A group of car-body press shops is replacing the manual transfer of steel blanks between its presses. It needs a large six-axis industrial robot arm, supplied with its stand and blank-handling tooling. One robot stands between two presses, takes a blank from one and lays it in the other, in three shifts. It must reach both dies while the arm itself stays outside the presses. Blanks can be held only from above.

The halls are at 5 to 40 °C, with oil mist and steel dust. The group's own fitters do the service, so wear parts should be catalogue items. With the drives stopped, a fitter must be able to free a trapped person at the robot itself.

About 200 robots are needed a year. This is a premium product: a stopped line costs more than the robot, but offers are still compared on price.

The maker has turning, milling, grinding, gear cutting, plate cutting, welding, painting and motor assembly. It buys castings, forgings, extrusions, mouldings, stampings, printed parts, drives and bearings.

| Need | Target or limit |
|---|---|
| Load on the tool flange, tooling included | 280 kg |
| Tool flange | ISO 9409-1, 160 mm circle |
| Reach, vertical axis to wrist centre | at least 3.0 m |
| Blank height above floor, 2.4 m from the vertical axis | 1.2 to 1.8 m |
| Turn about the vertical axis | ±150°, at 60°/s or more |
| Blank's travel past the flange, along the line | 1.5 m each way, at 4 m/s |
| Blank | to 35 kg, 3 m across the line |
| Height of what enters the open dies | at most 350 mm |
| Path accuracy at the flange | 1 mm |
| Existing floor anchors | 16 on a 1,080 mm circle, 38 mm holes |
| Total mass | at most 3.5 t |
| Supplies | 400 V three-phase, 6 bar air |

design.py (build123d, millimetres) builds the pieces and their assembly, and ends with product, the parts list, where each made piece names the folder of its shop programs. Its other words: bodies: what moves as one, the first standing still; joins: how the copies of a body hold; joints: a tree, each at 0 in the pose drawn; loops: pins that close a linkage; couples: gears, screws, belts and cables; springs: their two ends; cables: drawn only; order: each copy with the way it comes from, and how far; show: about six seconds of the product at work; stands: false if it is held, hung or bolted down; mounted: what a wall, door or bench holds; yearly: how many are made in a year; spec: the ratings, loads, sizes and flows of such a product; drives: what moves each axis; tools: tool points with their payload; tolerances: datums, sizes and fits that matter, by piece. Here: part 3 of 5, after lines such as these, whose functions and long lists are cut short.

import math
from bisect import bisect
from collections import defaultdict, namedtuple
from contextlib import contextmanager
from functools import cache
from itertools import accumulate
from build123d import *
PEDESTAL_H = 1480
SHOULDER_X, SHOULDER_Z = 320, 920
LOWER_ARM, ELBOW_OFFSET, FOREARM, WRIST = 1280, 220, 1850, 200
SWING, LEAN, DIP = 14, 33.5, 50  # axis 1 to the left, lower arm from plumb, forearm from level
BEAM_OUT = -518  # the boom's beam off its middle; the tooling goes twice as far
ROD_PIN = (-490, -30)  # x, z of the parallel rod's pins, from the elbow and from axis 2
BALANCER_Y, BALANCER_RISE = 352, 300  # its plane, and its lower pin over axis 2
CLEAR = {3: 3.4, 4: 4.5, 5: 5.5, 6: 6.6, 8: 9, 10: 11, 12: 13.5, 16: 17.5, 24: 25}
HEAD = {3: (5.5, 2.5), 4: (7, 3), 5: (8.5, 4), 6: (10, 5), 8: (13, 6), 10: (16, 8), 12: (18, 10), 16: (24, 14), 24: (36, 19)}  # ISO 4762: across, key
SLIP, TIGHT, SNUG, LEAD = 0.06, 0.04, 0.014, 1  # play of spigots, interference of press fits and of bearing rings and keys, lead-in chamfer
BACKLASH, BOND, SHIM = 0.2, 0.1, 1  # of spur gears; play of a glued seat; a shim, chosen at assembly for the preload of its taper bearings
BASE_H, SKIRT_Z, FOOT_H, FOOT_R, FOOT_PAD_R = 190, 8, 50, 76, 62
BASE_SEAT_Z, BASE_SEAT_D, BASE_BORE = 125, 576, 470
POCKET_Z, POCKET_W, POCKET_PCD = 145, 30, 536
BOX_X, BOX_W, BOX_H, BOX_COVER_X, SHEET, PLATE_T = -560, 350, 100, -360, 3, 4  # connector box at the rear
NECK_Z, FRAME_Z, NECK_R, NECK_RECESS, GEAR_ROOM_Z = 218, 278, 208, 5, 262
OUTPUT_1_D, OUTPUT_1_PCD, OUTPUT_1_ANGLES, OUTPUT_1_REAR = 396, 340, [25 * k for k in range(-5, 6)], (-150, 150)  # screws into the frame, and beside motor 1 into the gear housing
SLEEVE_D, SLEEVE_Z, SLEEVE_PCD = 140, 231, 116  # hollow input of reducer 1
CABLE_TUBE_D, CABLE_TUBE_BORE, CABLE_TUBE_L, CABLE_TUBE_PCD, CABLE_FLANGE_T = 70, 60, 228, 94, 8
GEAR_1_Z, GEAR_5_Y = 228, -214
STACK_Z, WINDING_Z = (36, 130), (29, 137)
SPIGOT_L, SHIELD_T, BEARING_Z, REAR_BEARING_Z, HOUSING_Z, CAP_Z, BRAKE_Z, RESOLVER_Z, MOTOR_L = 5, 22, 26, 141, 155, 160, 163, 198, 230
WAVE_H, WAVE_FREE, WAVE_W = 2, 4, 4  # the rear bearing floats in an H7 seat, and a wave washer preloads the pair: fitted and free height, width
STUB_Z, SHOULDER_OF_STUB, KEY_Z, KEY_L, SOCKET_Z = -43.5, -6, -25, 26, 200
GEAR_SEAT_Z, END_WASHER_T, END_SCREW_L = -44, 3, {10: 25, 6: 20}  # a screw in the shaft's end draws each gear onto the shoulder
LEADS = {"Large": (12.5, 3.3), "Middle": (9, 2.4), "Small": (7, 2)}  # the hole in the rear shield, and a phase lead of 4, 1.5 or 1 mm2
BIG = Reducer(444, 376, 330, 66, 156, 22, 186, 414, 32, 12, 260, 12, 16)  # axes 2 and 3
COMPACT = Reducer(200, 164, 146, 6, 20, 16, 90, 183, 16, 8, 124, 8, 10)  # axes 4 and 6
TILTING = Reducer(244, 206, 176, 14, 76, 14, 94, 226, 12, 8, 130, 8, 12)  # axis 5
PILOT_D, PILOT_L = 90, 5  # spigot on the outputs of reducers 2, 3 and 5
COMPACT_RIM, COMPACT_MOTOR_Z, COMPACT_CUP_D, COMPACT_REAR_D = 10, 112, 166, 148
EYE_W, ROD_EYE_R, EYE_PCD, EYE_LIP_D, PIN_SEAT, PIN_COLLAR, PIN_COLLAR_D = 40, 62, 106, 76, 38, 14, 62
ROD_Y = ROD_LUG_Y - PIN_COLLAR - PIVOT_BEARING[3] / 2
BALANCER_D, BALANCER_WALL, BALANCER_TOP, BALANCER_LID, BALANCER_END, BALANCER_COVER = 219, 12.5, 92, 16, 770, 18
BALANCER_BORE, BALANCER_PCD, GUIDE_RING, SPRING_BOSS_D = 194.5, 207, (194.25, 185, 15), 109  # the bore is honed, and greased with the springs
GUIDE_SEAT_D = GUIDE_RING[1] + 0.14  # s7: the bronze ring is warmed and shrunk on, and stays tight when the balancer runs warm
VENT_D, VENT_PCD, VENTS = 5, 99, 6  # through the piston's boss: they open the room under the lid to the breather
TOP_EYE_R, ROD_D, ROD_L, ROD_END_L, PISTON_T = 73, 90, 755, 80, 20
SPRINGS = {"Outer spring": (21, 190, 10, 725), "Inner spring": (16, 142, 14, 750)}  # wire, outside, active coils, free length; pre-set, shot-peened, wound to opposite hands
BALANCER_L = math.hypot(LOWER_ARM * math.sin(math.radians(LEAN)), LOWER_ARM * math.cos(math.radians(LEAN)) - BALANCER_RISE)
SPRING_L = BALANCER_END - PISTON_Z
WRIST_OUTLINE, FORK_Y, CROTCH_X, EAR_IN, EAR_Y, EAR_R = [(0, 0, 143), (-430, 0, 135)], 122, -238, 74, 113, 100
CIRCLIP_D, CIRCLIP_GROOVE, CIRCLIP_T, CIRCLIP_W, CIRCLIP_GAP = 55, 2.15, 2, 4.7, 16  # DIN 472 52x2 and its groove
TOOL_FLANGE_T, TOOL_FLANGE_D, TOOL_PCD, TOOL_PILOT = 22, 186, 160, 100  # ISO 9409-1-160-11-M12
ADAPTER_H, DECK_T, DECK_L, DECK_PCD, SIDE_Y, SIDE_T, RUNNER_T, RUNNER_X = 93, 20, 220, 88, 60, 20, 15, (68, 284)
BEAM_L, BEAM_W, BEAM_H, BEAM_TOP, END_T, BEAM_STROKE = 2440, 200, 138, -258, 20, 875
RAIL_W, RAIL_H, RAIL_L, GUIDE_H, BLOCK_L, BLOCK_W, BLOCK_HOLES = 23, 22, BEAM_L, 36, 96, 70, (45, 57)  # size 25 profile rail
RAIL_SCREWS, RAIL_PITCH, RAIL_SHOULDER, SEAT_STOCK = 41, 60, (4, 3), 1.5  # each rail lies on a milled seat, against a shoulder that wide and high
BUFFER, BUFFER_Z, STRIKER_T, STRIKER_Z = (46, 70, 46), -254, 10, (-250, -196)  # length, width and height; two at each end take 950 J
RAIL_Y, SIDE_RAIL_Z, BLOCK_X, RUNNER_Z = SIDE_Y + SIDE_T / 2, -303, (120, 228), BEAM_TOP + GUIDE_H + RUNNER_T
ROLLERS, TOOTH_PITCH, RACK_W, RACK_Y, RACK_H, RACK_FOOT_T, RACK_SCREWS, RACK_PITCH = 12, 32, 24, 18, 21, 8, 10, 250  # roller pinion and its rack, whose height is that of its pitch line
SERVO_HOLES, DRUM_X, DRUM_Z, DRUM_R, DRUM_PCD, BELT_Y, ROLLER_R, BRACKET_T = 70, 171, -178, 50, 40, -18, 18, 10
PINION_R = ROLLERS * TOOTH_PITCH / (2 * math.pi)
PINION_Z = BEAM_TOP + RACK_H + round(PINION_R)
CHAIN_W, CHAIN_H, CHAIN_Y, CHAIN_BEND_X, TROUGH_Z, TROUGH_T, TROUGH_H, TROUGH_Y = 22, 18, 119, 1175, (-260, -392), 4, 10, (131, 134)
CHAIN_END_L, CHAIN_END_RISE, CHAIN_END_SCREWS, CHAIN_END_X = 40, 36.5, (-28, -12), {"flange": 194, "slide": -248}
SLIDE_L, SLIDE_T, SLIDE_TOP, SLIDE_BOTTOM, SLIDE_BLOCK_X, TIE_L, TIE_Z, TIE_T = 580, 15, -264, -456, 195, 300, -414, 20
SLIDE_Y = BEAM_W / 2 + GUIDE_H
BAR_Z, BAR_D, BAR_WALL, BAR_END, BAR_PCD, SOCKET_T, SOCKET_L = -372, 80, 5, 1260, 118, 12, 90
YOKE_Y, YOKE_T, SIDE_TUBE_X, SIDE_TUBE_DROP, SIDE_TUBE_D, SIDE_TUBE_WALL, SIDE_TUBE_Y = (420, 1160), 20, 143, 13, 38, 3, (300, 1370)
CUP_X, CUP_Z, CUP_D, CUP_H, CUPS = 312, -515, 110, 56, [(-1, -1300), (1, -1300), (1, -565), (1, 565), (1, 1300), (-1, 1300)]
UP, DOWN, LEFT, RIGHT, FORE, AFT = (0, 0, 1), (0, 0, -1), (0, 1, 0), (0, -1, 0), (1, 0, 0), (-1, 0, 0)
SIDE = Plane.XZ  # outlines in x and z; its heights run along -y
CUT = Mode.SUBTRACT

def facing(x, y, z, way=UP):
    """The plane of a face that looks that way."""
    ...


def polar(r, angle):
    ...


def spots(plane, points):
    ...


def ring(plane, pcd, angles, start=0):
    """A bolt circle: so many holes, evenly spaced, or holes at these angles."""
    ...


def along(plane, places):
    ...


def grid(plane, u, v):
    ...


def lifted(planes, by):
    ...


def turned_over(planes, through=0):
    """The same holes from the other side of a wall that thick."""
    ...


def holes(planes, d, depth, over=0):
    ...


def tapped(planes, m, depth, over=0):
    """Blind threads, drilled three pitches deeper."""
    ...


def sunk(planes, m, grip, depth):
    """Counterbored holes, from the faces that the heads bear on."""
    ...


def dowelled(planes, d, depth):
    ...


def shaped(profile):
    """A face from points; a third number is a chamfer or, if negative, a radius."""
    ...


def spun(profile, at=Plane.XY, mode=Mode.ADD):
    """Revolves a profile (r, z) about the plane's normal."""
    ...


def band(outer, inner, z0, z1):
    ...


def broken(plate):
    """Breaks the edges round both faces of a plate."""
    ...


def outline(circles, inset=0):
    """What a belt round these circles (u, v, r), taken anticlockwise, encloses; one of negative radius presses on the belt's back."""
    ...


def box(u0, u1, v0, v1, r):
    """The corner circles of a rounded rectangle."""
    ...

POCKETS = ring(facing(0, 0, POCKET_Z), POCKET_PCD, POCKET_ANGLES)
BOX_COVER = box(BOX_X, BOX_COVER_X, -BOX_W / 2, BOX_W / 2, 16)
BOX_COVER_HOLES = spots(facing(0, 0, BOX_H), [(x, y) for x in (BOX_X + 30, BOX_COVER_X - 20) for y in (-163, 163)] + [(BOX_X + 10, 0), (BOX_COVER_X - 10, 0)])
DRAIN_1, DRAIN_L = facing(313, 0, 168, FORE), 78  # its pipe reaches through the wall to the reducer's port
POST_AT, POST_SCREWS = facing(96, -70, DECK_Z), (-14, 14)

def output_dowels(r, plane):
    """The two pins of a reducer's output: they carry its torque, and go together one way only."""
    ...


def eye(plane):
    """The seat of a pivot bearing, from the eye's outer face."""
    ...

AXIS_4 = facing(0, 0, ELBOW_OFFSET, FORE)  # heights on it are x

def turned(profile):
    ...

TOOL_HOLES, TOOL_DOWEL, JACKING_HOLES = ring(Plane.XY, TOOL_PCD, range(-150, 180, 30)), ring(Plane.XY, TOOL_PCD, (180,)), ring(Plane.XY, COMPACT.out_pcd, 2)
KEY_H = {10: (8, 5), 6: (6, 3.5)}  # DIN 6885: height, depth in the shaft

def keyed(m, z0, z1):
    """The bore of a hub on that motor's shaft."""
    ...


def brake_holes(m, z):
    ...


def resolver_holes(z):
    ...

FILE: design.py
# ================================================================ balancer: z from the elbow pin toward the lower pin
BALANCER_LID_PROFILE = [(0, BALANCER_TOP), (BALANCER_D / 2, BALANCER_TOP, 3), (BALANCER_D / 2, BALANCER_TOP + 10), (BALANCER_BORE / 2 - 0.3, BALANCER_TOP + 10), (BALANCER_BORE / 2 - 0.3, BALANCER_TOP + BALANCER_LID, LEAD), (0, BALANCER_TOP + BALANCER_LID)]
ROD_BUSH = (ROD_D, 100, 40)
BALANCER_COVER_PROFILE = [((ROD_BUSH[1] - TIGHT) / 2, BALANCER_END - 22, LEAD), (SPRING_BOSS_D / 2, BALANCER_END - 22, LEAD), (SPRING_BOSS_D / 2, BALANCER_END), (BALANCER_D / 2, BALANCER_END), (BALANCER_D / 2, BALANCER_END + BALANCER_COVER, 2), ((ROD_BUSH[1] - TIGHT) / 2, BALANCER_END + BALANCER_COVER, LEAD)]
PISTON = [(22, -PISTON_T), (GUIDE_SEAT_D / 2, -PISTON_T, LEAD), (GUIDE_SEAT_D / 2, GUIDE_RING[2] - PISTON_T), (BALANCER_BORE / 2 - 1, GUIDE_RING[2] - PISTON_T),
          (BALANCER_BORE / 2 - 1, 0, LEAD), (SPRING_BOSS_D / 2, 0), (SPRING_BOSS_D / 2, 26, 2), ((ROD_D + SLIP) / 2, 26, LEAD), ((ROD_D + SLIP) / 2, 20), (CLEAR[24] / 2, 20), (CLEAR[24] / 2, 4), (22, 4)]
PISTON_ROD = [(0, 20), (ROD_D / 2 - 0.04, 20, LEAD), (ROD_D / 2 - 0.04, ROD_L, 2), (0, ROD_L)]
BALANCER_SCREWS = ring(facing(0, 0, BALANCER_END), BALANCER_PCD, 12)
TOP_EYE_HOLES = spots(facing(0, 0, BALANCER_TOP), [(-46, 0), (46, 0)])
TOP_EYE_FACE, GREASE_HOLE = facing(0, -EYE_W / 2, 0, RIGHT), facing(TOP_EYE_R, 0, 0, FORE)
BREATHER = Plane((*polar(BALANCER_D / 2, -62), 690), x_dir=UP, z_dir=polar(1, -62))


def make_balancer_tube():
    with BuildPart() as p:
        spun(band(BALANCER_D, BALANCER_BORE, BALANCER_TOP + 10, BALANCER_END))
        tapped(BALANCER_SCREWS, 6, 16)
        holes([BREATHER], 12, BALANCER_WALL + 1)
    return p.part


def make_balancer_lid():
    with BuildPart() as p:
        spun(BALANCER_LID_PROFILE)
        holes(lifted(TOP_EYE_HOLES, BALANCER_LID), CLEAR[12], BALANCER_LID)
    return p.part


def top_eye_outline():
    with BuildSketch() as s:
        Circle(TOP_EYE_R)
        Rectangle(2 * TOP_EYE_R, BALANCER_TOP, align=(Align.CENTER, Align.MIN))
    return s.sketch


def make_top_eye():
    with BuildPart() as p:
        extrude(SIDE * top_eye_outline(), EYE_W / 2, both=True)
        eye(TOP_EYE_FACE)
        tapped(TOP_EYE_HOLES, 12, 22)
        holes([GREASE_HOLE], 8, TOP_EYE_R - 40)
    return p.part


def make_balancer_cover():
    with BuildPart() as p:
        spun(BALANCER_COVER_PROFILE)
        holes(lifted(BALANCER_SCREWS, BALANCER_COVER), CLEAR[6], BALANCER_COVER)
    return p.part


def make_piston():
    with BuildPart() as p:
        spun(PISTON)
        with PolarLocations(VENT_PCD / 2, VENTS):
            Hole(VENT_D / 2)
    return p.part


def make_piston_rod():
    with BuildPart() as p:
        spun(PISTON_ROD)
        tapped([facing(0, 0, 20, DOWN), facing(0, 0, ROD_L)], 24, 46)
    return p.part


def make_spring(name):
    wire, outside, *_ = SPRINGS[name]
    return turned(band(outside, outside - 2 * wire, 0, SPRING_L))


# ================================================================ sheet pieces and boards of the base
BOARD, BOARD_T, BOARD_HOLES, BOARD_DROP = (90, 130), 1.6, (80, 120), 15
BOARD_OUTLINE = box(-BOARD[0] / 2, BOARD[0] / 2, -BOARD[1] / 2, BOARD[1] / 2, 3)
BOARD_AT = {"Brake board": (BOX_X + 72, -72), "Measuring board": (BOX_X + 72, 72)}
BOARD_TERMINALS = {"Brake board": {"supply": (20, 52), "brakes": (34, -4)},  # connectors, which point down
                   "Measuring board": {"host": (2, 0), "battery": (2, -30), **{f"resolver {k + 1}": (30, 12 * k - 36) for k in range(7)}}}
BUTTON_X, BUTTON_HOLE, GUARD_T = -22, 14, 10
BUTTONS = [(BUTTON_X, 54 - 18 * k) for k in range(7)]  # the first is held down to let the other six release their brakes
GUARD_AT, GUARD_HOLES = facing(BOARD_AT["Brake board"][0] + BUTTON_X, BOARD_AT["Brake board"][1], BOX_H + SHEET), [(0, -75), (0, 75)]
BATTERY_AT = facing(BOX_COVER_X - 42, 36, BOX_H)
BATTERY_HOLES = spots(BATTERY_AT, [(0, -30), (0, 30)])
SOCKETS = {"Power socket": (-64, 116, 34), "Signal socket": (56, 62, 34)}  # y, width and height of the cut-out
AIR_INLET_Y, POST_T, POST_W, POST_H, POST_FRONT, POST_BACK, POST_HOLDER_Z = 116, 4, 38, 170, 26, 36, 100


def standoff_holes(name, z):
    return grid(facing(*BOARD_AT[name], z), *BOARD_HOLES)


def socket_holes(name, z=0):
    y, width, _ = SOCKETS[name]
    return spots(facing(y, 0, z), [(-width / 2 - 7, 0), (width / 2 + 7, 0)])


def make_base_cover():
    with BuildPart() as p:
        extrude(facing(0, 0, BOX_H) * outline(BOX_COVER), SHEET)
        broken(p)
        holes(lifted(BOX_COVER_HOLES, SHEET), CLEAR[6], SHEET)
        holes(lifted(BATTERY_HOLES, SHEET), CLEAR[4], SHEET)
        holes(spots(GUARD_AT, GUARD_HOLES), 4, SHEET)
        holes(spots(facing(*BOARD_AT["Brake board"], BOX_H + SHEET), BUTTONS), BUTTON_HOLE, SHEET)
        for name in BOARD_AT:
            holes(standoff_holes(name, BOX_H + SHEET), 4.2, SHEET)
    return p.part


def make_button_guard():
    with BuildPart() as p:
        extrude(outline(box(-21, 21, -84, 84, 16)), GUARD_T)
        extrude(outline(box(-11, 11, -65, 65, 8)), GUARD_T, mode=CUT)
        holes(spots(facing(0, 0, GUARD_T), GUARD_HOLES), CLEAR[4], GUARD_T)
    return p.part


def make_connector_plate():
    with BuildPart() as p:
        extrude(outline(box(-158, 158, -43, 43, 8)), PLATE_T)
        broken(p)
        holes(grid(facing(0, 0, PLATE_T), 292, 56), CLEAR[6], PLATE_T)
        holes([facing(AIR_INLET_Y, 0, PLATE_T)], 12.5, PLATE_T)
        for name, (y, width, height) in SOCKETS.items():
            extrude(outline(box(y - width / 2, y + width / 2, -height / 2, height / 2, 3)), PLATE_T, mode=CUT)
            holes(socket_holes(name, PLATE_T), 4, PLATE_T)
    return p.part


def make_cable_post():
    with BuildPart() as p:
        extrude(SIDE * shaped([(POST_FRONT, 0), (-POST_BACK, 0, -2 * POST_T), (-POST_BACK, POST_H), (POST_T - POST_BACK, POST_H), (POST_T - POST_BACK, POST_T, -POST_T), (POST_FRONT, POST_T)]), POST_W / 2, both=True)
        holes(along(facing(0, 0, POST_T), POST_SCREWS), CLEAR[8], POST_T)
        holes([facing(-POST_BACK, 0, POST_HOLDER_Z, AFT)], CLEAR[8], POST_T)
    return p.part


def make_board():
    with BuildPart() as p:
        extrude(outline(BOARD_OUTLINE), BOARD_T)
        holes(grid(facing(0, 0, BOARD_T), *BOARD_HOLES), 3.2, BOARD_T)
    return p.part


# ================================================================ boom
ADAPTER = [(20, -ADAPTER_H, LEAD), (100, -ADAPTER_H, 2), (100, -58), (115, -55), (115, -48), (94, 0), ((TOOL_PILOT - SLIP) / 2, 0), ((TOOL_PILOT - SLIP) / 2, 6, LEAD), (20, 6, LEAD)]
DECK_HOLES = ring(facing(0, 0, -ADAPTER_H, DOWN), DECK_PCD, 6)
DECK_DOWELS = ring(facing(0, 0, -ADAPTER_H, DOWN), TOOL_PCD, 2)
DECK_SIDE_X, DECK_DOWEL_X, RUNNER_SCREW_X = (-90, 90), (-62, 62), (128, 222)
CLEAT, CLEAT_T = facing(0, -DRUM_R, SIDE_Y + BELT_Y, RIGHT), 6  # on top of a drum, where its belt ends after half a turn
DRUM = [(0, -SIDE_T - 6), (12 - SLIP, -SIDE_T - 6, LEAD), (12 - SLIP, 0), (27, 0), (27, 30), (DRUM_R, 30, LEAD), (DRUM_R, 54, LEAD), (0, 54)]
BAR_SOCKET = [(BAR_D / 2 - 6, 0), (72, 0), (72, SOCKET_T, LEAD), (48, SOCKET_T), (48, SOCKET_L, 2), (BAR_D / 2 + 0.1, SOCKET_L, LEAD), (BAR_D / 2 + 0.1, SOCKET_T), (BAR_D / 2 - 6, SOCKET_T)]
BEAM_Z = BEAM_TOP - BEAM_H / 2
BEAM_PORTS = [(s * 90, z) for s in (-1, 1) for z in (-59, 59)]
BEAM_VOID = [(s * y, z) for s, half in ((1, 1), (-1, -1)) for y, z in [(80, -63), (80, -49), (94, -49), (94, 4), (88, 10), (88, 47), (78, 57), (52, 57), (48, 61)][::half]]

RAIL_SCREW_X = [RAIL_PITCH * (k - (RAIL_SCREWS - 1) / 2) for k in range(RAIL_SCREWS)]
RAILS = [facing(0, s * RAIL_Y, BEAM_TOP) for s in (-1, 1)] + [facing(0, s * BEAM_W / 2, SIDE_RAIL_Z, (0, s, 0)) for s in (-1, 1)]
RACK, RACK_SCREW_X = facing(0, 0, BEAM_TOP), [RACK_PITCH * (k - (RACK_SCREWS - 1) / 2) for k in range(RACK_SCREWS)]
ROLLER_Z = (BEAM_H / 2 - 7, 7 - BEAM_H / 2)
DISTRIBUTOR, DISTRIBUTOR_Z = (160, 260, 30), TIE_Z - TIE_T - 15
DISTRIBUTOR_HOLES = spots(facing(0, 0, TIE_Z - TIE_T, DOWN), [(-40, -117), (40, 117)])
BELT_CLAMP_X, TIE_SCREW_X, EJECTOR_HOLES = 125, (-120, 120), [(-40, -64), (40, -64)]
SEAT_SIDES = [(RAILS[0], 1), (RAILS[1], -1), (RAILS[2], -1), (RAILS[3], 1)]  # each rail, and the side of its shoulder
BEAM_SIDE_SCREWS = [facing(s * (BEAM_L / 2 - 14), -BEAM_W / 2, z, RIGHT) for s in (-1, 1) for z in (-340, -368)]
BUFFER_SCREWS = [(s * RAIL_Y + u, BUFFER_Z + 34 - BEAM_Z) for s in (-1, 1) for u in (-22, 22)]
STRIKER_HOLES = spots(facing(RUNNER_X[1], 0, RUNNER_T / 2, FORE), [(-18, 0), (18, 0)])
COUPLING, COUPLING_T, COUPLING_HOLES = facing(170, SIDE_Y + SIDE_T + BRACKET_T, -92, LEFT), 26, [(-27, 0), (27, 0)]


def roller_holes(plane, z):
    return spots(plane, [(BELT_Y + u, math.copysign(44, z)) for u in (-28, 28)])


def make_boom_adapter():
    with BuildPart() as p:
        spun(ADAPTER)
        sunk(turned_over(TOOL_HOLES[::2], 28), 12, 28, ADAPTER_H - 28)
        dowelled(TOOL_DOWEL + DECK_DOWELS, 12, 15)
        tapped(DECK_HOLES, 10, 24)
    return p.part


def deck_side(s):
    return facing(0, s * SIDE_Y, -ADAPTER_H - DECK_T / 2, (0, s, 0))


def make_carriage_deck():
    with BuildPart() as p:
        extrude(facing(0, 0, -ADAPTER_H) * outline(box(-DECK_L / 2, DECK_L / 2, -SIDE_Y, SIDE_Y, 4)), -DECK_T)
        sunk(lifted(DECK_HOLES, 9), 10, 9, DECK_T - 9)
        holes(lifted(DECK_DOWELS, DECK_T), 12, DECK_T)
        for s in (-1, 1):
            tapped(along(deck_side(s), DECK_SIDE_X), 10, 24)
            dowelled(along(deck_side(s), DECK_DOWEL_X), 12, 21)
    return p.part


def make_carriage_side():
    """Drawn flat: its y is the boom's z."""
    with BuildPart() as p:
        half = [(56, -232, -4), (56, RUNNER_Z, -10), (256, RUNNER_Z), (256, RUNNER_Z + 10), (205, -132, -40), (150, -126, -20), (122, -ADAPTER_H, -8)]
        extrude(shaped(half + [(-x, *rest) for x, *rest in half[::-1]]), SIDE_T)
        top = facing(0, 0, SIDE_T)
        holes(spots(top, [(0, PINION_Z)]), 50, SIDE_T)
        holes(grid(facing(0, PINION_Z, SIDE_T), SERVO_HOLES, SERVO_HOLES), 8, SIDE_T)
        holes(along(facing(0, -ADAPTER_H - DECK_T / 2, SIDE_T), DECK_SIDE_X), CLEAR[10], SIDE_T)
        holes(along(facing(0, -ADAPTER_H - DECK_T / 2, SIDE_T), DECK_DOWEL_X), 12, SIDE_T)
        for s in (-1, 1):
            holes(spots(top, [(s * DRUM_X, DRUM_Z)]), 24, SIDE_T)
            holes(ring(facing(s * DRUM_X, DRUM_Z, SIDE_T), DRUM_PCD, 6), CLEAR[6], SIDE_T)
            for window in ([(74, -138, 11), (112, -146, 11)], [(72, -178, 11), (100, -182, 9)]):
                extrude(outline([(s * x, z, r) for x, z, r in window]), SIDE_T, mode=CUT)
            tapped(along(facing(0, RUNNER_Z, SIDE_T / 2, RIGHT), [s * x for x in RUNNER_SCREW_X]), 8, 14)
    return p.part


def make_runner():
    with BuildPart() as p:
        extrude(outline(box(*RUNNER_X, -BLOCK_W / 2 - 3, BLOCK_W / 2 + 3, 5)), RUNNER_T)
        for x in BLOCK_X:
            holes(grid(facing(x, 0, RUNNER_T), *BLOCK_HOLES), CLEAR[8], RUNNER_T)
        sunk(along(facing(0, 0, 9, DOWN), RUNNER_SCREW_X), 8, RUNNER_T - 9, 9)
        tapped(STRIKER_HOLES, 6, 15)
        tapped(along(facing(CHAIN_END_X["flange"], BLOCK_W / 2 + 3, RUNNER_T / 2, LEFT), CHAIN_END_SCREWS), 6, 14)
    return p.part


def make_striker():
    """On a runner's end, over the rail: it meets the buffer. Drawn flat: its y is the boom's z."""
    with BuildPart() as p:
        (low, high), notch = STRIKER_Z, BEAM_TOP + RAIL_H + 2
        half = [(RAIL_W / 2 + 2, notch, -2), (RAIL_W / 2 + 2, low, -2), (BLOCK_W / 2, low, -2), (BLOCK_W / 2, high, -4)]
        extrude(shaped(half + [(-u, *rest) for u, *rest in half[::-1]]), STRIKER_T)
        sunk([facing(hole.origin.Y, RUNNER_Z - RUNNER_T / 2, 3.5) for hole in STRIKER_HOLES], 6, 3.5, STRIKER_T - 3.5)
    return p.part


def make_belt_drum():
    with BuildPart() as p:
        spun(DRUM)
        tapped(ring(facing(0, 0, 0, DOWN), DRUM_PCD, 6), 6, 14)
        tapped([CLEAT], 8, 17)
    return p.part


def strip(plane, v0, v1, height):
    """The section of a strip that runs along the beam on that face."""
    ends = [plane.from_local_coords((0, v, h)) for v, h in ((v0, -1), (v1, -1), (v1, height), (v0, height))]
    return shaped([(p.Y, p.Z - BEAM_Z) for p in ends])


def beam_section(stock=0):
    """With stock, as it is extruded: the seats of rails and rack stand proud."""
    with BuildSketch() as s:
        Rectangle(BEAM_W, BEAM_H)
        for rail, side in SEAT_SIDES:
            add(strip(rail, side * (RAIL_W - stock) / 2, side * (RAIL_W / 2 + RAIL_SHOULDER[0]), RAIL_SHOULDER[1]))
            if stock:
                add(strip(rail, -RAIL_W / 2, RAIL_W / 2, stock))
        if stock:
            add(strip(RACK, RACK_W / 2 - RACK_Y, RACK_Y + RACK_W / 2, stock))
        for floor in TROUGH_Z:
            add(shaped([(y, floor + v - BEAM_Z) for y, v in ((BEAM_W / 2, -TROUGH_T), (TROUGH_Y[1], -TROUGH_T), (TROUGH_Y[1], TROUGH_H), (TROUGH_Y[0], TROUGH_H), (TROUGH_Y[0], 0), (BEAM_W / 2, 0))]))
        add(shaped(BEAM_VOID), mode=CUT)
    return s.sketch


def make_beam():
    with BuildPart() as p:
        extrude(facing(0, 0, BEAM_Z, FORE) * beam_section(), BEAM_L / 2, both=True)
        with Locations((CHAIN_BEND_X, BEAM_W / 2, TROUGH_Z[0] - TROUGH_T)):  # the upper trough ends where the chain turns down
            Box(BEAM_L / 2 - CHAIN_BEND_X, TROUGH_Y[1], TROUGH_T + TROUGH_H, align=Align.MIN, mode=CUT)
        for rail in RAILS:
            holes(along(rail, RAIL_SCREW_X), 6, 12)
        holes(along(RACK, RACK_SCREW_X) + BEAM_SIDE_SCREWS, 6, 8)
        for s in (-1, 1):
            tapped(spots(facing(s * BEAM_L / 2, 0, BEAM_Z, (s, 0, 0)), BEAM_PORTS), 10, 34)
    return p.part


def make_end_plate():
    """Two ears on top carry the buffers, and one in front catches the slide if a belt parts."""
    with BuildPart() as p:
        outer, inner, low, top, rail = RAIL_Y + BUFFER[1] / 2, RAIL_Y - BUFFER[1] / 2, -BEAM_H / 2, BUFFER_Z + BUFFER[2] - BEAM_Z, SIDE_RAIL_Z - BEAM_Z
        extrude(shaped([(-outer, low, -4), (outer, low, -4), (outer, top, -4), (inner, top, -4), (inner, -low, -4), (-inner, -low, -4), (-inner, top, -4), (-outer, top, -4),
                        (-outer, rail + 24, -4), (-124, rail + 24, -4), (-124, rail - 24, -4), (-outer, rail - 24, -4)]), END_T)
        holes(spots(facing(0, 0, END_T), BEAM_PORTS), CLEAR[10], END_T)
        holes(spots(facing(0, 0, END_T), BUFFER_SCREWS), CLEAR[6], END_T)
        for z in ROLLER_Z:
            holes(roller_holes(facing(0, 0, END_T), z), 6, END_T)
    return p.part


def make_slide_side():
    """Drawn flat: its y is the boom's z."""
    with BuildPart() as p:
        x = SLIDE_L / 2
        extrude(shaped([(-x + 50, SLIDE_BOTTOM, -50), (x - 50, SLIDE_BOTTOM, -50), (x, -370, -50), (x, SLIDE_TOP, -24), (-x, SLIDE_TOP, -24), (-x, -370, -50)]), SLIDE_T)
        for s in (-1, 1):
            holes(grid(facing(s * SLIDE_BLOCK_X, SIDE_RAIL_Z, SLIDE_T), *BLOCK_HOLES), CLEAR[8], SLIDE_T)
        holes(along(facing(0, TIE_Z - TIE_T / 2, SLIDE_T), TIE_SCREW_X), CLEAR[10], SLIDE_T)
        holes(ring(facing(0, BAR_Z, SLIDE_T), BAR_PCD, 8, 22.5), 8, SLIDE_T)
        holes([facing(-CHAIN_END_X["slide"] - u, TROUGH_Z[1] + CHAIN_H / 2 + CHAIN_END_RISE, SLIDE_T) for u in CHAIN_END_SCREWS], 6, SLIDE_T)
    return p.part


def make_slide_tie():
    with BuildPart() as p:
        extrude(facing(0, 0, TIE_Z) * outline(box(-TIE_L / 2, TIE_L / 2, -SLIDE_Y, SLIDE_Y, 4)), -TIE_T)
        extrude(facing(0, 0, TIE_Z) * outline(box(-85, 85, -100, 100, 30)), -TIE_T, mode=CUT)
        for s in (-1, 1):
            tapped(along(facing(0, s * SLIDE_Y, TIE_Z - TIE_T / 2, (0, s, 0)), TIE_SCREW_X), 10, 22)
            holes(spots(facing(s * BELT_CLAMP_X, BELT_Y, TIE_Z), [(0, -22), (0, 22)]), CLEAR[6], TIE_T)
        holes(DISTRIBUTOR_HOLES, 6, TIE_T)
    return p.part


def make_bar_socket():
    with BuildPart() as p:
        spun(BAR_SOCKET)
        holes(ring(facing(0, 0, SOCKET_T), BAR_PCD, 8, 22.5), CLEAR[8], SOCKET_T)
    return p.part


BAR_L = BAR_END - SLIDE_Y - SLIDE_T - SOCKET_T


def make_crossbar():
    return turned(band(BAR_D, BAR_D - 2 * BAR_WALL, 0, BAR_L))


def make_side_tube():
    return turned(band(SIDE_TUBE_D, SIDE_TUBE_D - 2 * SIDE_TUBE_WALL, 0, SIDE_TUBE_Y[1] - SIDE_TUBE_Y[0]))


YOKE_BORES = [(0, 0, BAR_D), (-SIDE_TUBE_X, -SIDE_TUBE_DROP, SIDE_TUBE_D), (SIDE_TUBE_X, -SIDE_TUBE_DROP, SIDE_TUBE_D)]
YOKE_SET_SCREWS = [facing(x, z + d / 2 + 12, YOKE_T / 2, LEFT) for x, z, d in YOKE_BORES]


def make_yoke():
    with BuildPart() as p:
        extrude(outline([(SIDE_TUBE_X, -SIDE_TUBE_DROP, 31), (0, 0, 52), (-SIDE_TUBE_X, -SIDE_TUBE_DROP, 31), *((x, z, 14) for x, z in EJECTOR_HOLES)]), YOKE_T)
        for x, z, d in YOKE_BORES:
            holes([facing(x, z, YOKE_T)], d + 0.3, YOKE_T)
        holes(spots(facing(0, 0, YOKE_T), EJECTOR_HOLES), CLEAR[6], YOKE_T)
        holes(YOKE_SET_SCREWS, 8, 14, 4)
    return p.part


def make_hose_bracket():
    """Drawn flat: its y is the boom's z."""
    with BuildPart() as p:
        extrude(shaped([(78, -56, -4), (78, -122, -4), (130, -122), (140, -176, -8), (312, -176, -8), (312, -86, -8), (290, -56, -8)]), BRACKET_T)
        holes([facing(258, -128, BRACKET_T)], 76, BRACKET_T)
        holes([facing(DECK_SIDE_X[-1], -ADAPTER_H - DECK_T / 2, BRACKET_T)], CLEAR[10], BRACKET_T)
        holes(ring(facing(DRUM_X, DRUM_Z, BRACKET_T), DRUM_PCD, (60, 120)), 6, BRACKET_T)
        holes(spots(facing(COUPLING.origin.X, COUPLING.origin.Z, BRACKET_T), COUPLING_HOLES), 6, BRACKET_T)
    return p.part


# ================================================================ bought parts
def make_screw(m, length):
    across_, key = HEAD[m]
    tip = min(0.12 * m, 0.6)
    with BuildPart() as p:
        spun([(0, -length), (m / 2, -length, tip), (m / 2, 0), (across_ / 2, 0), (across_ / 2, m, 0.09 * m), (0, m)])
        with BuildSketch(facing(0, 0, m)):
            RegularPolygon(key / 2, 6, major_radius=False)
        extrude(amount=-0.55 * m, mode=CUT)
    return p.part


def make_set_screw(m, length):
    with BuildPart() as p:
        spun([(0, -length), (m / 2, -length, 0.6), (m / 2, 0), (0, 0)])
        with BuildSketch():
            RegularPolygon(m / 4, 6, major_radius=False)
        extrude(amount=-0.39 * length, mode=CUT)
    return p.part


def make_dowel(d, length):
    return turned([(0, 0), (d / 2, 0, 1.2), (d / 2, length, 1.2), (0, length)])


def make_diamond_pin(d, length):
    """Its round shank (s6) is pressed into an H7 hole; its head (g6) bears on two lands only, which look along y."""
    shank, head = (d + TIGHT) / 2, (d - SNUG) / 2
    with BuildPart() as p:
        with BuildSketch(facing(0, 0, length / 2)):
            Polygon((0.38 * d, 0), (0, 0.8 * d), (-0.38 * d, 0), (0, -0.8 * d))
        extrude(amount=length / 2)
        spun([(0, 0), (head, 0), (head, length, 1.2), (0, length)], mode=Mode.INTERSECT)
        spun([(0, 0), (shank, 0, 1.2), (shank, length / 2), (0, length / 2)])
    return p.part


def make_nut(m, across_, height):
    with BuildPart() as p:
        with BuildSketch():
            RegularPolygon(across_ / 2, 6, major_radius=False)
        extrude(amount=height)
        spun([(m / 2, 0), (across_ / 2, 0), (across_ / 2 + 2, 1.6), (across_ / 2 + 2, height - 1.6), (across_ / 2, height), (m / 2, height)], mode=Mode.INTERSECT)
    return p.part


def make_ring(outer, inner, length):
    return turned(band(outer, inner, 0, length))


def make_bearing_ring(bearing, outer):
    """Inner or outer ring."""
    _, d, across_, width = bearing
    race = d + 0.32 * (across_ - d)
    track = lambda gap: [(race / 2 + gap + rise, z + sign * gap) for rise, z, sign in ((0, 0.3 * width, -1), (1.5, 0.3 * width, -1), (1.5, 0.7 * width, 1), (0, 0.7 * width, 1))]
    if outer:
        return turned([(race / 2 + 0.05, 0), (across_ / 2, 0, 0.6), (across_ / 2, width, 0.6), (race / 2 + 0.05, width), *track(0.05)[::-1]])
    return turned([(d / 2, 0, 0.6), (race / 2, 0), *track(0), (race / 2, width), (d / 2, width, 0.6)])


def make_key(m):
    with BuildPart() as p:
        with BuildSketch():
            SlotOverall(KEY_L, m.key)
        extrude(amount=KEY_H[m.key][0])
    return p.part


def make_stator(m):
    """Bonded into its housing: a press fit in aluminium would let go when hot."""
    iron, copper, bore, (a, b), (front, rear) = (m.bore - BOND) / 2, 0.46 * m.bore, m.rotor / 2 + 1, STACK_Z, WINDING_Z
    return turned([(bore + 3, front), (copper, front, 3), (copper, a), (iron, a), (iron, b), (copper, b), (copper, rear, 3), (bore + 3, rear), (bore + 3, b), (bore, b), (bore, a), (bore + 3, a)])


def make_rotor(m):
    return turned(band(m.rotor, m.bearing[1] + 7 - TIGHT, STACK_Z[0] - 1, STACK_Z[1] + 1))


def make_wave_washer(m):
    across_ = m.bearing[2] - 1
    return make_ring(across_, across_ - 2 * WAVE_W, WAVE_H)


def make_circlip():
    """DIN 472, as it lies in its groove."""
    with BuildPart() as p:
        spun(band(CIRCLIP_D, CIRCLIP_D - 2 * CIRCLIP_W, 0, CIRCLIP_T))
        Box(CIRCLIP_D, CIRCLIP_GAP, CIRCLIP_T, align=(Align.MIN, Align.CENTER, Align.MIN), mode=CUT)
        holes(ring(facing(0, 0, CIRCLIP_T), CIRCLIP_D - CIRCLIP_W - 1, (-24, 24)), 2.5, CIRCLIP_T)
    return p.part


def make_lead_bush(m):
    hole = LEADS[m.name][0]
    return make_ring(hole, hole - 1.4, BRAKE_Z - REAR_BEARING_Z)


def make_brake(m):
    room = m.bearing[1] / 2 + 7
    with BuildPart() as p:
        spun([(room, BRAKE_Z), (0.32 * m.side, BRAKE_Z), (0.32 * m.side, RESOLVER_Z, LEAD), (8, RESOLVER_Z), (8, BRAKE_Z + 20), (room, BRAKE_Z + 20)])
        holes(brake_holes(m, RESOLVER_Z), CLEAR[4], RESOLVER_Z - BRAKE_Z)
        holes(resolver_holes(RESOLVER_Z), 3, 9)
    return p.part


def make_brake_hub(m):
    return turned(band(m.bearing[1] + 13.8, m.bearing[1] - 3 - TIGHT, BRAKE_Z + 1, BRAKE_Z + 19))


def make_resolver():
    with BuildPart() as p:
        spun([(11.1, RESOLVER_Z), (24, RESOLVER_Z), (24, RESOLVER_Z + 3), (17.5, RESOLVER_Z + 3), (17.5, RESOLVER_Z + 18), (11.1, RESOLVER_Z + 18)])
        holes(resolver_holes(RESOLVER_Z + 3), CLEAR[3], 3)
    return p.part


def make_resolver_rotor():
    return turned(band(22, 12 - TIGHT, RESOLVER_Z + 1, RESOLVER_Z + 17))


SOCKET_OUT, PLUG_START, PLUG_END = 16, 18, 58


def make_motor_socket():
    """An angled M23 socket: its thread points to -z, its mouth to +x."""
    with BuildPart() as p:
        spun([(0, -9), (10, -9, 0.6), (10, 0), (13, 0), (13, SOCKET_OUT + 13, 3), (0, SOCKET_OUT + 13)])
        spun(band(23, 0, 0, PLUG_START + 10), facing(0, 0, SOCKET_OUT, FORE))
    return p.part


def make_motor_plug():
    return turned([(11.5, PLUG_START), (14, PLUG_START), (14, PLUG_START + 20, LEAD), (12, PLUG_START + 20), (10, PLUG_END), (0, PLUG_END), (0, PLUG_START + 10), (11.5, PLUG_START + 10)])


def main_bearing(r, z, gap=0):
    return [(r + gap, z + 16 - gap), (r - 4 + gap, z + 16 - gap), (r - 4 + gap, z + gap), (r + gap, z + gap)]


def make_reducer_case(r):
    back = r.flange_z + r.flange_t
    rear, bore = ((COMPACT_REAR_D, [(55.1, r.length), *main_bearing(55, 40, 0.1), (55.1, 20.1), (r.output_d / 2 + 0.1, 20.1)]) if r is COMPACT else
                  (r.case_d, [(r.output_d / 2 + 0.1, r.length), *main_bearing(r.output_d / 2, r.flange_z - 20, 0.1)]))
    with BuildPart() as p:
        spun([(r.output_d / 2 + 0.1, r.case_z), ((r.case_d - SLIP) / 2, r.case_z, LEAD), ((r.case_d - SLIP) / 2, r.flange_z), (r.flange_d / 2, r.flange_z), (r.flange_d / 2, back), (rear / 2, back), (rear / 2, r.length, LEAD), *bore])
        holes(ring(facing(0, 0, back), r.pcd, r.screws, 15 * (r is TILTING)), CLEAR[r.screw], r.flange_t)
    return p.part


def output_holes(r, z, way=UP):
    return ring(facing(0, 0, z, way), r.out_pcd, r.out_screws, 0 if r is BIG else 22.5)


def bolt_seat(r):
    return r.length - r.out_screw - 2


def make_reducer_output(r):
    with BuildPart() as p:
        if r is COMPACT:
            spun([(0, 0), (r.output_d / 2, 0, LEAD), (r.output_d / 2, 20), (55, 20), *main_bearing(55, 40)[::-1], (55, r.length), (19.1, r.length), (19.1, 30), (0, 30)])
            holes(output_holes(r, 0, DOWN), r.out_screw, 18)
            holes(output_dowels(r, facing(0, 0, 0, DOWN)), 12, 15)
        else:
            spun([(0, -PILOT_L), ((PILOT_D - SLIP) / 2, -PILOT_L, LEAD), ((PILOT_D - SLIP) / 2, 0), (r.output_d / 2, 0, LEAD), *main_bearing(r.output_d / 2, r.flange_z - 20)[::-1],
                  (r.output_d / 2, r.length), (25.1, r.length), (25.1, 44.1), (30.1, 44.1), (30.1, 30), (0, 30)])
            sunk(output_holes(r, bolt_seat(r)), r.out_screw, bolt_seat(r), r.length - bolt_seat(r))
            holes(turned_over(output_dowels(r, Plane.XY)), *((16, 21) if r is BIG else (12, 15)))
    return p.part


def make_input_gear(m, d, length):
    """A reducer's input gear, in the axes of the motor whose shaft it takes."""
    with BuildPart() as p:
        spun([(0, -length), (d / 2, -length, LEAD), (d / 2, SHOULDER_OF_STUB), (m.stub / 2, SHOULDER_OF_STUB, 0.5), (m.stub / 2, GEAR_SEAT_Z), (0, GEAR_SEAT_Z)])
        keyed(m, GEAR_SEAT_Z, 0)
        sunk([facing(0, 0, GEAR_SEAT_Z - 2 * END_WASHER_T, DOWN)], m.key, 2 * END_WASHER_T, length)
    return p.part


INPUT_5_Z = -GEAR_5_Y - EAR_Y + 3


def make_input_5():
    with BuildPart() as p:
        spun([(0, 30.1), (30, 30.1), (30, 44), (25 - SLIP / 2, 44), (25 - SLIP / 2, INPUT_5_Z), (0, INPUT_5_Z)])
        holes(ring(facing(0, 0, INPUT_5_Z), 34, 6), 6, 14)
    return p.part


REDUCER_1_Z, OIL_PORT = 60, DRAIN_1.offset(-DRAIN_L)


def make_reducer_1_case():
    with BuildPart() as p:
        bore, pilot = OUTPUT_1_D / 2 + 0.1, (BASE_BORE - SLIP) / 2
        spun([(bore, REDUCER_1_Z), (pilot, REDUCER_1_Z, 3), (pilot, BASE_SEAT_Z - 30), (285, BASE_SEAT_Z - 30), (285, BASE_SEAT_Z), (pilot, BASE_SEAT_Z), (pilot, BASE_H, LEAD), (bore, BASE_H),
              *main_bearing(OUTPUT_1_D / 2, BASE_SEAT_Z, 0.1)])
        holes(lifted(POCKETS, BASE_SEAT_Z - POCKET_Z), 16, 30)
        holes([OIL_PORT], 12, 18)
        holes([OIL_PORT], 8, 40)
    return p.part


OUTPUT_1_SINK = 23
OUTPUT_1_HOLES = turned_over(ring(facing(0, 0, REDUCER_1_Z + OUTPUT_1_SINK), OUTPUT_1_PCD, [*OUTPUT_1_ANGLES, *OUTPUT_1_REAR]))


def make_reducer_1_output():
    with BuildPart() as p:
        r = (OUTPUT_1_D - SLIP) / 2
        spun([(SLEEVE_D / 2 + 0.1, REDUCER_1_Z), (r, REDUCER_1_Z), *main_bearing(r, BASE_SEAT_Z)[::-1], (r, NECK_Z, LEAD), (SLEEVE_D / 2 + 0.1, NECK_Z)])
        sunk(OUTPUT_1_HOLES, 16, NECK_Z - REDUCER_1_Z - OUTPUT_1_SINK, OUTPUT_1_SINK)
    return p.part


def make_reducer_1_input():
    with BuildPart() as p:
        spun(band(SLEEVE_D - SLIP, CABLE_TUBE_D + 6, REDUCER_1_Z, SLEEVE_Z))
        holes(ring(facing(0, 0, SLEEVE_Z), SLEEVE_PCD, 8), 8, 18)
    return p.part


def make_rod_end():
    """A rod end on a spherical roller bearing: its eye about y, its stud toward -z."""
    with BuildPart() as p:
        spun([(32.1, -22), (56, -22, 3), (56, 22, 3), (32.1, 22)], facing(0, 0, 0, LEFT))
        spun([(0, -ROD_END_L - 40), (12, -ROD_END_L - 40, 1.5), (12, -ROD_END_L), (26, -ROD_END_L), (26, -ROD_END_L + 10), (20, -48), (0, -48)])
    return p.part


def make_stud_part(m, stud, d, height, edge=3, bore=0):
    """A buffer, vent or coupling with a thread toward -z."""
    return turned([(bore / 2, -stud), (m / 2, -stud, 0.6), (m / 2, 0), (d / 2, 0), (d / 2, height, edge), (bore / 2, height)])


def make_drain_pipe():
    return turned([(3.5, -DRAIN_L - 14), (6, -DRAIN_L - 14, 0.6), (6, -DRAIN_L), (8, -DRAIN_L), (8, 0), (21, 0), (21, 8, 3), (0, 8), (0, 0), (3.5, 0)])


BUFFER_THREADS = [facing(y - RAIL_Y, v, 0, DOWN) for y, v in BUFFER_SCREWS[2:]]


def make_rail_buffer():
    """Cellular polyurethane on a steel back, astride a rail's end. Its y is the boom's z, from the beam's middle."""
    with BuildPart() as p:
        length, width, height = BUFFER
        low, notch = BUFFER_Z - BEAM_Z, BEAM_TOP + RAIL_H + 1 - BEAM_Z
        half = [(RAIL_W / 2 + 1, notch), (RAIL_W / 2 + 1, low), (width / 2, low), (width / 2, low + height, -6)]
        extrude(shaped(half + [(-u, *rest) for u, *rest in half[::-1]]), length)
        holes(BUFFER_THREADS, 6, 12)
    return p.part


def make_button_boot():
    r = (BUTTON_HOLE + 0.7) / 2  # squeezed into the cover
    return turned([(0, -1.5), (2.5, -1.5), (2.5, SHEET + 1), (r - 1.5, SHEET + 1), (r - 1.5, 0), (r, 0), (r, SHEET), (r + 1.5, SHEET), (r + 1.5, SHEET + 1), (r - 1, SHEET + 3), (0, SHEET + 3)])


HOLDERS, HOLDER_T = {"Base holder": (60, 44, 40), "Post holder": (42, 42, 42), "Elbow holder": (42, 39, 36), "Wrist holder": (42, 76, 44)}, 3  # bore; its middle beside and above the screw


def make_holder(name):
    """A rubber-lined harness clamp on its foot; the harness runs along x."""
    bore, beside, above = HOLDERS[name]
    with BuildPart() as p:
        with BuildSketch(facing(0, 0, 0, FORE)):
            add(shaped([(-8, 0), (beside + 4, 0), (beside + 4, above), (beside - 4, above), (beside - 4, HOLDER_T), (-8, HOLDER_T)]))
            with Locations((beside, above)):
                Circle(bore / 2 + HOLDER_T)
                Circle(bore / 2, mode=CUT)
        extrude(amount=8, both=True)
        holes([facing(0, 0, HOLDER_T)], CLEAR[8], HOLDER_T)
    return p.part


def make_standoff():
    return make_ring(4.2, 3, BOARD_DROP + SHEET)


def make_battery():
    with BuildPart() as p:
        extrude(outline(box(-17, 17, -38, 38, 8)), -24)
        holes(spots(Plane.XY, [(0, -30), (0, 30)]), 4, 10)
    return p.part


def make_base_socket(name):
    _, width, height = SOCKETS[name]
    with BuildPart() as p:
        extrude(outline(box(-width / 2 - 13, width / 2 + 13, -22, 22, 4)), 4)
        extrude(outline(box(-width / 2, width / 2, -20, 20, 4)), 28)
        extrude(outline(box(1 - width / 2, width / 2 - 1, 1 - height / 2, height / 2 - 1, 3)), -26)
        extrude(facing(0, 0, 12) * outline(box(4 - width / 2, width / 2 - 4, -16, 16, 3)), 16, mode=CUT)
        holes(along(facing(0, 0, 4), (-width / 2 - 7, width / 2 + 7)), CLEAR[4], 4)
    return p.part


def make_rail():
    with BuildPart() as p:
        waist = [(RAIL_W / 2, 0), (RAIL_W / 2, 7), (RAIL_W / 2 - 3, 10), (RAIL_W / 2 - 3, 13), (RAIL_W / 2, 16), (RAIL_W / 2, RAIL_H)]
        extrude(facing(0, 0, 0, FORE) * shaped(waist + [(-u, v) for u, v in waist[::-1]]), RAIL_L / 2, both=True)
        sunk(along(facing(0, 0, 14), RAIL_SCREW_X), 6, 14, RAIL_H - 14)
    return p.part


def make_guide_block():
    with BuildPart() as p:
        gap = RAIL_W / 2 + 0.05
        half = [(gap, RAIL_H + 0.05), (gap, 15.9), (gap - 3, 12.9), (gap - 3, 10.1), (gap, 7.1), (gap, 6), (24, 6), (24, 22), (BLOCK_W / 2, 22), (BLOCK_W / 2, GUIDE_H)]
        extrude(facing(0, 0, 0, FORE) * shaped(half + [(-u, v) for u, v in half[::-1]]), BLOCK_L / 2, both=True)
        for s in (-1, 1):  # its end caps are narrower and lower than its flange
            with BuildSketch(facing(s * BLOCK_L / 2, 0, GUIDE_H / 2, (s, 0, 0))):
                Rectangle(2 * BLOCK_W, 2 * GUIDE_H)
                Rectangle(48, GUIDE_H - 2, mode=CUT)
            extrude(amount=-8, mode=CUT)
        holes(grid(facing(0, 0, GUIDE_H), *BLOCK_HOLES), 8, 14)
    return p.part


def make_rack():
    with BuildPart() as p:
        near, far, gullets = RACK_Y - RACK_W / 2, RACK_Y + RACK_W / 2, RAIL_L // TOOTH_PITCH
        extrude(facing(0, 0, 0, FORE) * shaped([(-near, 0), (far, 0), (far, RACK_H), (near, RACK_H), (near, RACK_FOOT_T), (-near, RACK_FOOT_T)]), RAIL_L / 2, both=True)
        holes(along(facing(0, far, RACK_H, LEFT), [TOOTH_PITCH * (k - (gullets - 1) / 2) for k in range(gullets)]), 20, RACK_W)
        holes(along(facing(0, 0, RACK_FOOT_T), RACK_SCREW_X), CLEAR[6], RACK_FOOT_T)
    return p.part


SERVO_SHAFT, SERVO_TAIL, BUSH_D = 30, 25, 41
BUSH_SCREW, RING_SET_SCREW = facing(-35, 0, 23, AFT), facing(SERVO_TAIL / 2 + 10, 0, 29, FORE)


def make_boom_pinion():
    return turned([(BUSH_D / 2, -RACK_W / 2), (round(PINION_R) - 0.2, -RACK_W / 2, LEAD), (round(PINION_R) - 0.2, RACK_W / 2, LEAD), (BUSH_D / 2, RACK_W / 2, LEAD)])


def make_pinion_bush():
    """It slides in; its one screw then swells its oil-filled wall to a press fit on shaft and pinion, as drawn."""
    with BuildPart() as p:
        bore, seat, flange = (SERVO_SHAFT - TIGHT) / 2, (BUSH_D + TIGHT) / 2, -BUSH_SCREW.origin.X
        spun([(bore, -RACK_W / 2 - 8), (seat, -RACK_W / 2 - 8, LEAD), (seat, RACK_W / 2), (flange, RACK_W / 2), (flange, 34, LEAD), (bore, 34, LEAD)])
        holes([BUSH_SCREW], 8, 17)
    return p.part


GEARBOX_L, SERVO_Z = 114, 92
SERVO_SOCKET = facing(-200, -62, SERVO_Z + 52)


def make_boom_servo():
    """From its mounting face, z along the output shaft: a hypoid gearbox with the servo motor lying to its left."""
    with BuildPart() as p:
        extrude(outline(box(-58, 58, -70, 52, 10)), GEARBOX_L)
        extrude(facing(0, 0, 40) * outline(box(-58, 58, -120, 0, 10)), GEARBOX_L - 40)
        loft([facing(x, -62, SERVO_Z, AFT) * outline(box(-58 + k, 58, -52, 52, 12)) for x, k in ((-58, 0), (-290, 0), (-314, 30))], ruled=True)
        holes([facing(0, 0, 0, DOWN)], SERVO_SHAFT + 0.2, 80)
        holes([SERVO_SOCKET], 20, 12)
        holes(grid(facing(0, 0, GEARBOX_L), SERVO_HOLES, SERVO_HOLES), CLEAR[8], GEARBOX_L)
    return p.part


def make_boom_servo_shaft():
    end, tail, r = -2 * (SIDE_Y + SIDE_T) - 36, SERVO_TAIL / 2, SERVO_SHAFT / 2
    return turned([(0, end), (tail, end, LEAD), (tail, -100), (r, -100, LEAD), (r, 79.9), (0, 79.9)])


def make_flange_bearing():
    with BuildPart() as p:
        extrude(outline(box(-46, 46, -46, 46, 10)), 10)
        spun([(0, 1), (32, 1), (30, 24, 3), (0, 24)])
        holes([facing(0, 0, 24)], 38.1, 24)
        holes(grid(facing(0, 0, 10), SERVO_HOLES, SERVO_HOLES), CLEAR[8], 10)
    return p.part


def make_flange_bearing_ring():
    with BuildPart() as p:
        spun(band(38, SERVO_TAIL + SNUG, 0, 35))
        holes([RING_SET_SCREW], 6, 12)
    return p.part


def make_belt_cleat():
    """In its drum's axes."""
    with BuildPart() as p:
        extrude(CLEAT.offset(CLEAT_T) * outline(box(-16, 16, -12, 12, 2)), -CLEAT_T - 4)
        Cylinder(DRUM_R, 200, mode=CUT)
        holes([CLEAT.offset(CLEAT_T)], CLEAR[8], CLEAT_T + 4)
    return p.part


def make_belt_roller():
    """A roller in its bracket, on the end plate at z = 0; y is toward the beam's nearer face."""
    with BuildPart() as p:
        extrude(outline(box(-36, 36, -28, -8, 3)), 5)
        for s in (-1, 1):
            extrude(facing(s * 18, 0, 0, FORE) * shaped([(-28, 0), (8, 0), (14, 22, -8), (4, 36, -8), (-28, 26)]), 2, both=True)
        spun(band(2 * ROLLER_R, 0, -17, 17), facing(0, 0, ROLLER_R + 5, FORE))
        holes(along(facing(0, 44 - ROLLER_Z[0], 5), (-28, 28)), CLEAR[6], 5)
    return p.part


def make_chain_end():
    """The end link of the energy chain with its tow arm; the chain leaves it along +x."""
    with BuildPart() as p:
        w, h, reach = CHAIN_W / 2, CHAIN_H / 2 - 1, SLIDE_Y - CHAIN_Y
        low, high = CHAIN_END_RISE - RUNNER_T / 2, CHAIN_END_RISE + RUNNER_T / 2
        extrude(facing(0, 0, 0, FORE) * shaped([(-w, -h), (w, -h), (w, h), (6 - w, h), (6 - w, low), (reach, low), (reach, high), (-w, high)]), -CHAIN_END_L)
        extrude(facing(0, 0, 0, FORE) * outline(box(3 - w, w - 3, 2 - h, h - 2, 2)), -CHAIN_END_L, mode=CUT)
        holes(along(facing(0, reach, CHAIN_END_RISE, LEFT), CHAIN_END_SCREWS), CLEAR[6], reach + w)
    return p.part


def make_tool_coupling():
    with BuildPart() as p:
        extrude(outline(box(-35, 35, -20, 20, 4)), COUPLING_T)
        for x in (-9, 9):
            spun([(0, 0), (8, 0), (8, COUPLING_T + 18, 2), (0, COUPLING_T + 18)], facing(x, 0, 0))
        holes(spots(facing(0, 0, COUPLING_T), COUPLING_HOLES), CLEAR[6], COUPLING_T)
    return p.part


def make_belt_clamp():
    with BuildPart() as p:
        extrude(outline(box(-20, 20, -30, 30, 3)), 14)
        holes(spots(facing(0, 0, 14), [(0, -22), (0, 22)]), 6, 14)
    return p.part


ARM_REACH, ARM_DROP = CUP_X - SIDE_TUBE_X, BAR_Z - SIDE_TUBE_DROP - CUP_Z - CUP_H
CLAMP_SCREW, CLAMP_SLIT, CLAMP_EAR, SWIVEL_H, AIR_WAY = facing(-37, 0, 11), 2, 10, 52, 6

def make_swivel_arm():
    """A slit tube clamp about y, with an arm toward +x and a ball joint that holds the cup."""
    with BuildPart() as p:
        extrude(SIDE * outline([(0, 0, 29), (22, 34, 17)]), 22, both=True)
        start, ball = Vector(22, 0, 34), Vector(ARM_REACH, 0, 32 - ARM_DROP)
        spun(band(22, 0, 0, (ball - start).length), Plane(start, x_dir=LEFT, z_dir=ball - start))
        spun([(0, -ARM_DROP), (13, -ARM_DROP), (13, 14 - ARM_DROP), (22, 20 - ARM_DROP, -6), (22, SWIVEL_H - ARM_DROP, -14), (0, SWIVEL_H - ARM_DROP)], facing(ARM_REACH, 0, 0))
        extrude(SIDE * outline(box(-46, 0, -CLAMP_SCREW.origin.Z, CLAMP_SCREW.origin.Z, 3)), 12, both=True)
        holes([SIDE.offset(22)], SIDE_TUBE_D - TIGHT, 44)
        with Locations((-30, 0, 0)):
            Box(40, 50, CLAMP_SLIT, mode=CUT)
        holes([CLAMP_SCREW], CLEAR[6], CLAMP_EAR)
        holes([CLAMP_SCREW.offset(-CLAMP_EAR - CLAMP_SLIT)], 6, CLAMP_EAR)
        holes([facing(ARM_REACH, 0, -ARM_DROP, DOWN)], 12, 16)
        holes([facing(ARM_REACH, 0, -ARM_DROP, DOWN)], AIR_WAY, SWIVEL_H)
    return p.part


def make_tube_plug(d, wall):
    r = (d + TIGHT) / 2 - wall
    return turned([(r - 2, -14), (r, -14, 0.6), (r, 0), (d / 2, 0), (d / 2, 3, LEAD), (0, 3), (0, 0), (r - 2, 0)])


def make_suction_cup():
    r = CUP_D / 2
    return turned([(AIR_WAY / 2, 16), (r - 22, 14), (r - 3, 0), (r, 0), (r, 4), (r - 12, 16), (r - 26, 22), (r - 16, 32, -3), (r - 32, CUP_H - 4), (14, CUP_H), (6, CUP_H), (6, CUP_H + 12, 0.6), (AIR_WAY / 2, CUP_H + 12)])


def make_distributor():
    with BuildPart() as p:
        length, width, height = DISTRIBUTOR
        extrude(facing(0, 0, TIE_Z - TIE_T) * outline(box(-length / 2, length / 2, -width / 2, width / 2, 6)), -height)
        sunk(lifted(DISTRIBUTOR_HOLES, 20), 6, 20, height - 20)
    return p.part


def make_ejector():
    with BuildPart() as p:
        extrude(outline(box(-100, 100, -118, -50, 8)), 80)
        holes(turned_over(spots(Plane.XY, EJECTOR_HOLES)), 6, 16)
    return p.part


# ================================================================ where each link stands
WORLD = Location()
BASE = Pos(0, 0, PEDESTAL_H) * Rot(0, 0, -90)
FRAME = BASE * Rot(0, 0, -SWING)
LOWER = FRAME * Pos(SHOULDER_X, 0, SHOULDER_Z) * Rot(0, LEAN, 0)
CRANK = FRAME * Pos(SHOULDER_X, 0, SHOULDER_Z) * Rot(0, DIP, 0)
ROD = CRANK * Pos(ROD_PIN[0], ROD_Y, ROD_PIN[1]) * Rot(0, LEAN - DIP, 0)
UPPER = LOWER * Pos(0, 0, LOWER_ARM) * Rot(0, DIP - LEAN, 0)
TUBE = UPPER * AXIS_4.location
FORK = UPPER * Pos(FOREARM, 0, ELBOW_OFFSET)
TILT = FORK * Rot(0, 90 - DIP, 0)
BOOM = Pos((TILT * Pos(WRIST, 0, 0)).position)
BEAM = BOOM * Pos(BEAM_OUT, 0, 0)
SLIDE = BOOM * Pos(2 * BEAM_OUT, 0, 0)
BALANCER_TILT = math.degrees(math.asin(LOWER_ARM * math.sin(math.radians(LEAN)) / BALANCER_L))
BALANCER = LOWER * Pos(0, BALANCER_Y, LOWER_ARM) * Rot(0, BALANCER_TILT - LEAN, 0) * Rot(180, 0, 0)
SERVO_AT = BOOM * facing(0, SIDE_Y + SIDE_T, PINION_Z, LEFT).location
SERVO_PLUG = SERVO_AT * SERVO_SOCKET.location * facing(0, 0, SOCKET_OUT, FORE).location
FLIP = Rot(180, 0, 0)


def point(at, x=0, y=0, z=0):
    return [round(v, 4) for v in (at * Pos(x, y, z)).position]


def heading(at, way=UP):
    return [round(v, 7) for v in ((at * Pos(Vector(way).normalized())).position - at.position)]


# ================================================================ the copies, in their order of assembly
PLACES, BODIES, JOINS, ORDER, SCREWS = defaultdict(list), defaultdict(list, pedestal=[]), [], [], set()
BENCH = [ORDER]


def place(piece, link, at):
    PLACES[piece].append(at)
    BODIES[link].append(name := f"{piece}-{len(PLACES[piece])}")
    return name


def step(names, at, way=UP, travel=400, path=None):
    """These copies come from that way, or along a path of moves, given in the axes of at."""
    move = {"path": [[v * Vector(m).length for v in heading(at, m)] for m in path]} if path else {"from": heading(at, way), "travel": travel}
    BENCH[-1].append({"put": names, **move})
    return names


def put(piece, link, at, way=UP, travel=400, path=None, **joins):
    name, = step([place(piece, link, at)], at, way, travel, path)
    JOINS.extend([name, other, how] for how, other in joins.items())
    return name


@contextmanager
def aside(group, at, way=UP, travel=600, path=None):
    """What is put within this is built on a bench and then comes as one."""
    BENCH.append([])
    yield
    ORDER.append({"group": group, "steps": BENCH.pop()})
    step(["@" + group], at, way, travel, path)


def several(piece, link, frame, planes, travel=60):
    return step([place(piece, link, frame * p.location) for p in planes], frame * planes[0].location, UP, travel)


def screws(link, frame, planes, m, length, from_side=0, path=None):
    """With from_side, each screw is brought in from so far beyond its hole, away from the frame's axis."""
    SCREWS.add((m, length))
    if path:
        return step([place(f"Screw M{m}x{length}", link, frame * p.location) for p in planes], frame, path=path)
    if not from_side:
        return several(f"Screw M{m}x{length}", link, frame, planes, length + 5)
    for p in planes:
        step([place(f"Screw M{m}x{length}", link, frame * p.location)], frame, path=[p.z_dir * (length + 5), Vector(p.origin.X, p.origin.Y).normalized() * from_side])


def bearing(name, inner, outer, at, way=UP, travel=200, shaft=None, seat=None):
    """A rolling bearing: its inner ring on one body, its outer ring on another."""
    rings = step([place(f"Bearing {name} inner", inner, at), place(f"Bearing {name} outer", outer, at)], at, way, travel)
    JOINS.extend([ring_, other, "press"] for ring_, other in zip(rings, (shaft, seat)) if other)
    return rings


def crosswise(plane, centre=(0, 0, 0)):
    """The place of a diamond pin, whose lands lie across the line to what centres the joint."""
    line = plane.origin - Vector(centre)
    return Plane(plane.origin, x_dir=line - plane.z_dir * line.dot(plane.z_dir), z_dir=plane.z_dir)


def pins(piece, link, frame, planes, seat):
    """Pressed half their length into these holes."""
    half = int(piece.split("x")[1]) / 2
    JOINS.extend([pin, seat, "press"] for pin in several(piece, link, frame, lifted(planes, -half), half + 10))


def dowels(size, link, frame, planes, seat):
    """Between flat faces: a dowel centres, and a diamond pin clocks."""
    first, second = planes
    pins(f"Dowel {size}", link, frame, [first], seat)
    pins(f"Diamond pin {size}", link, frame, [crosswise(second, first.origin)], seat)


def diamond_pins(size, link, frame, planes, seat):
    """Beside a pilot on the frame's axis: they clock and take torque, and leave the centring to it."""
    pins(f"Diamond pin {size}", link, frame, [crosswise(p) for p in planes], seat)
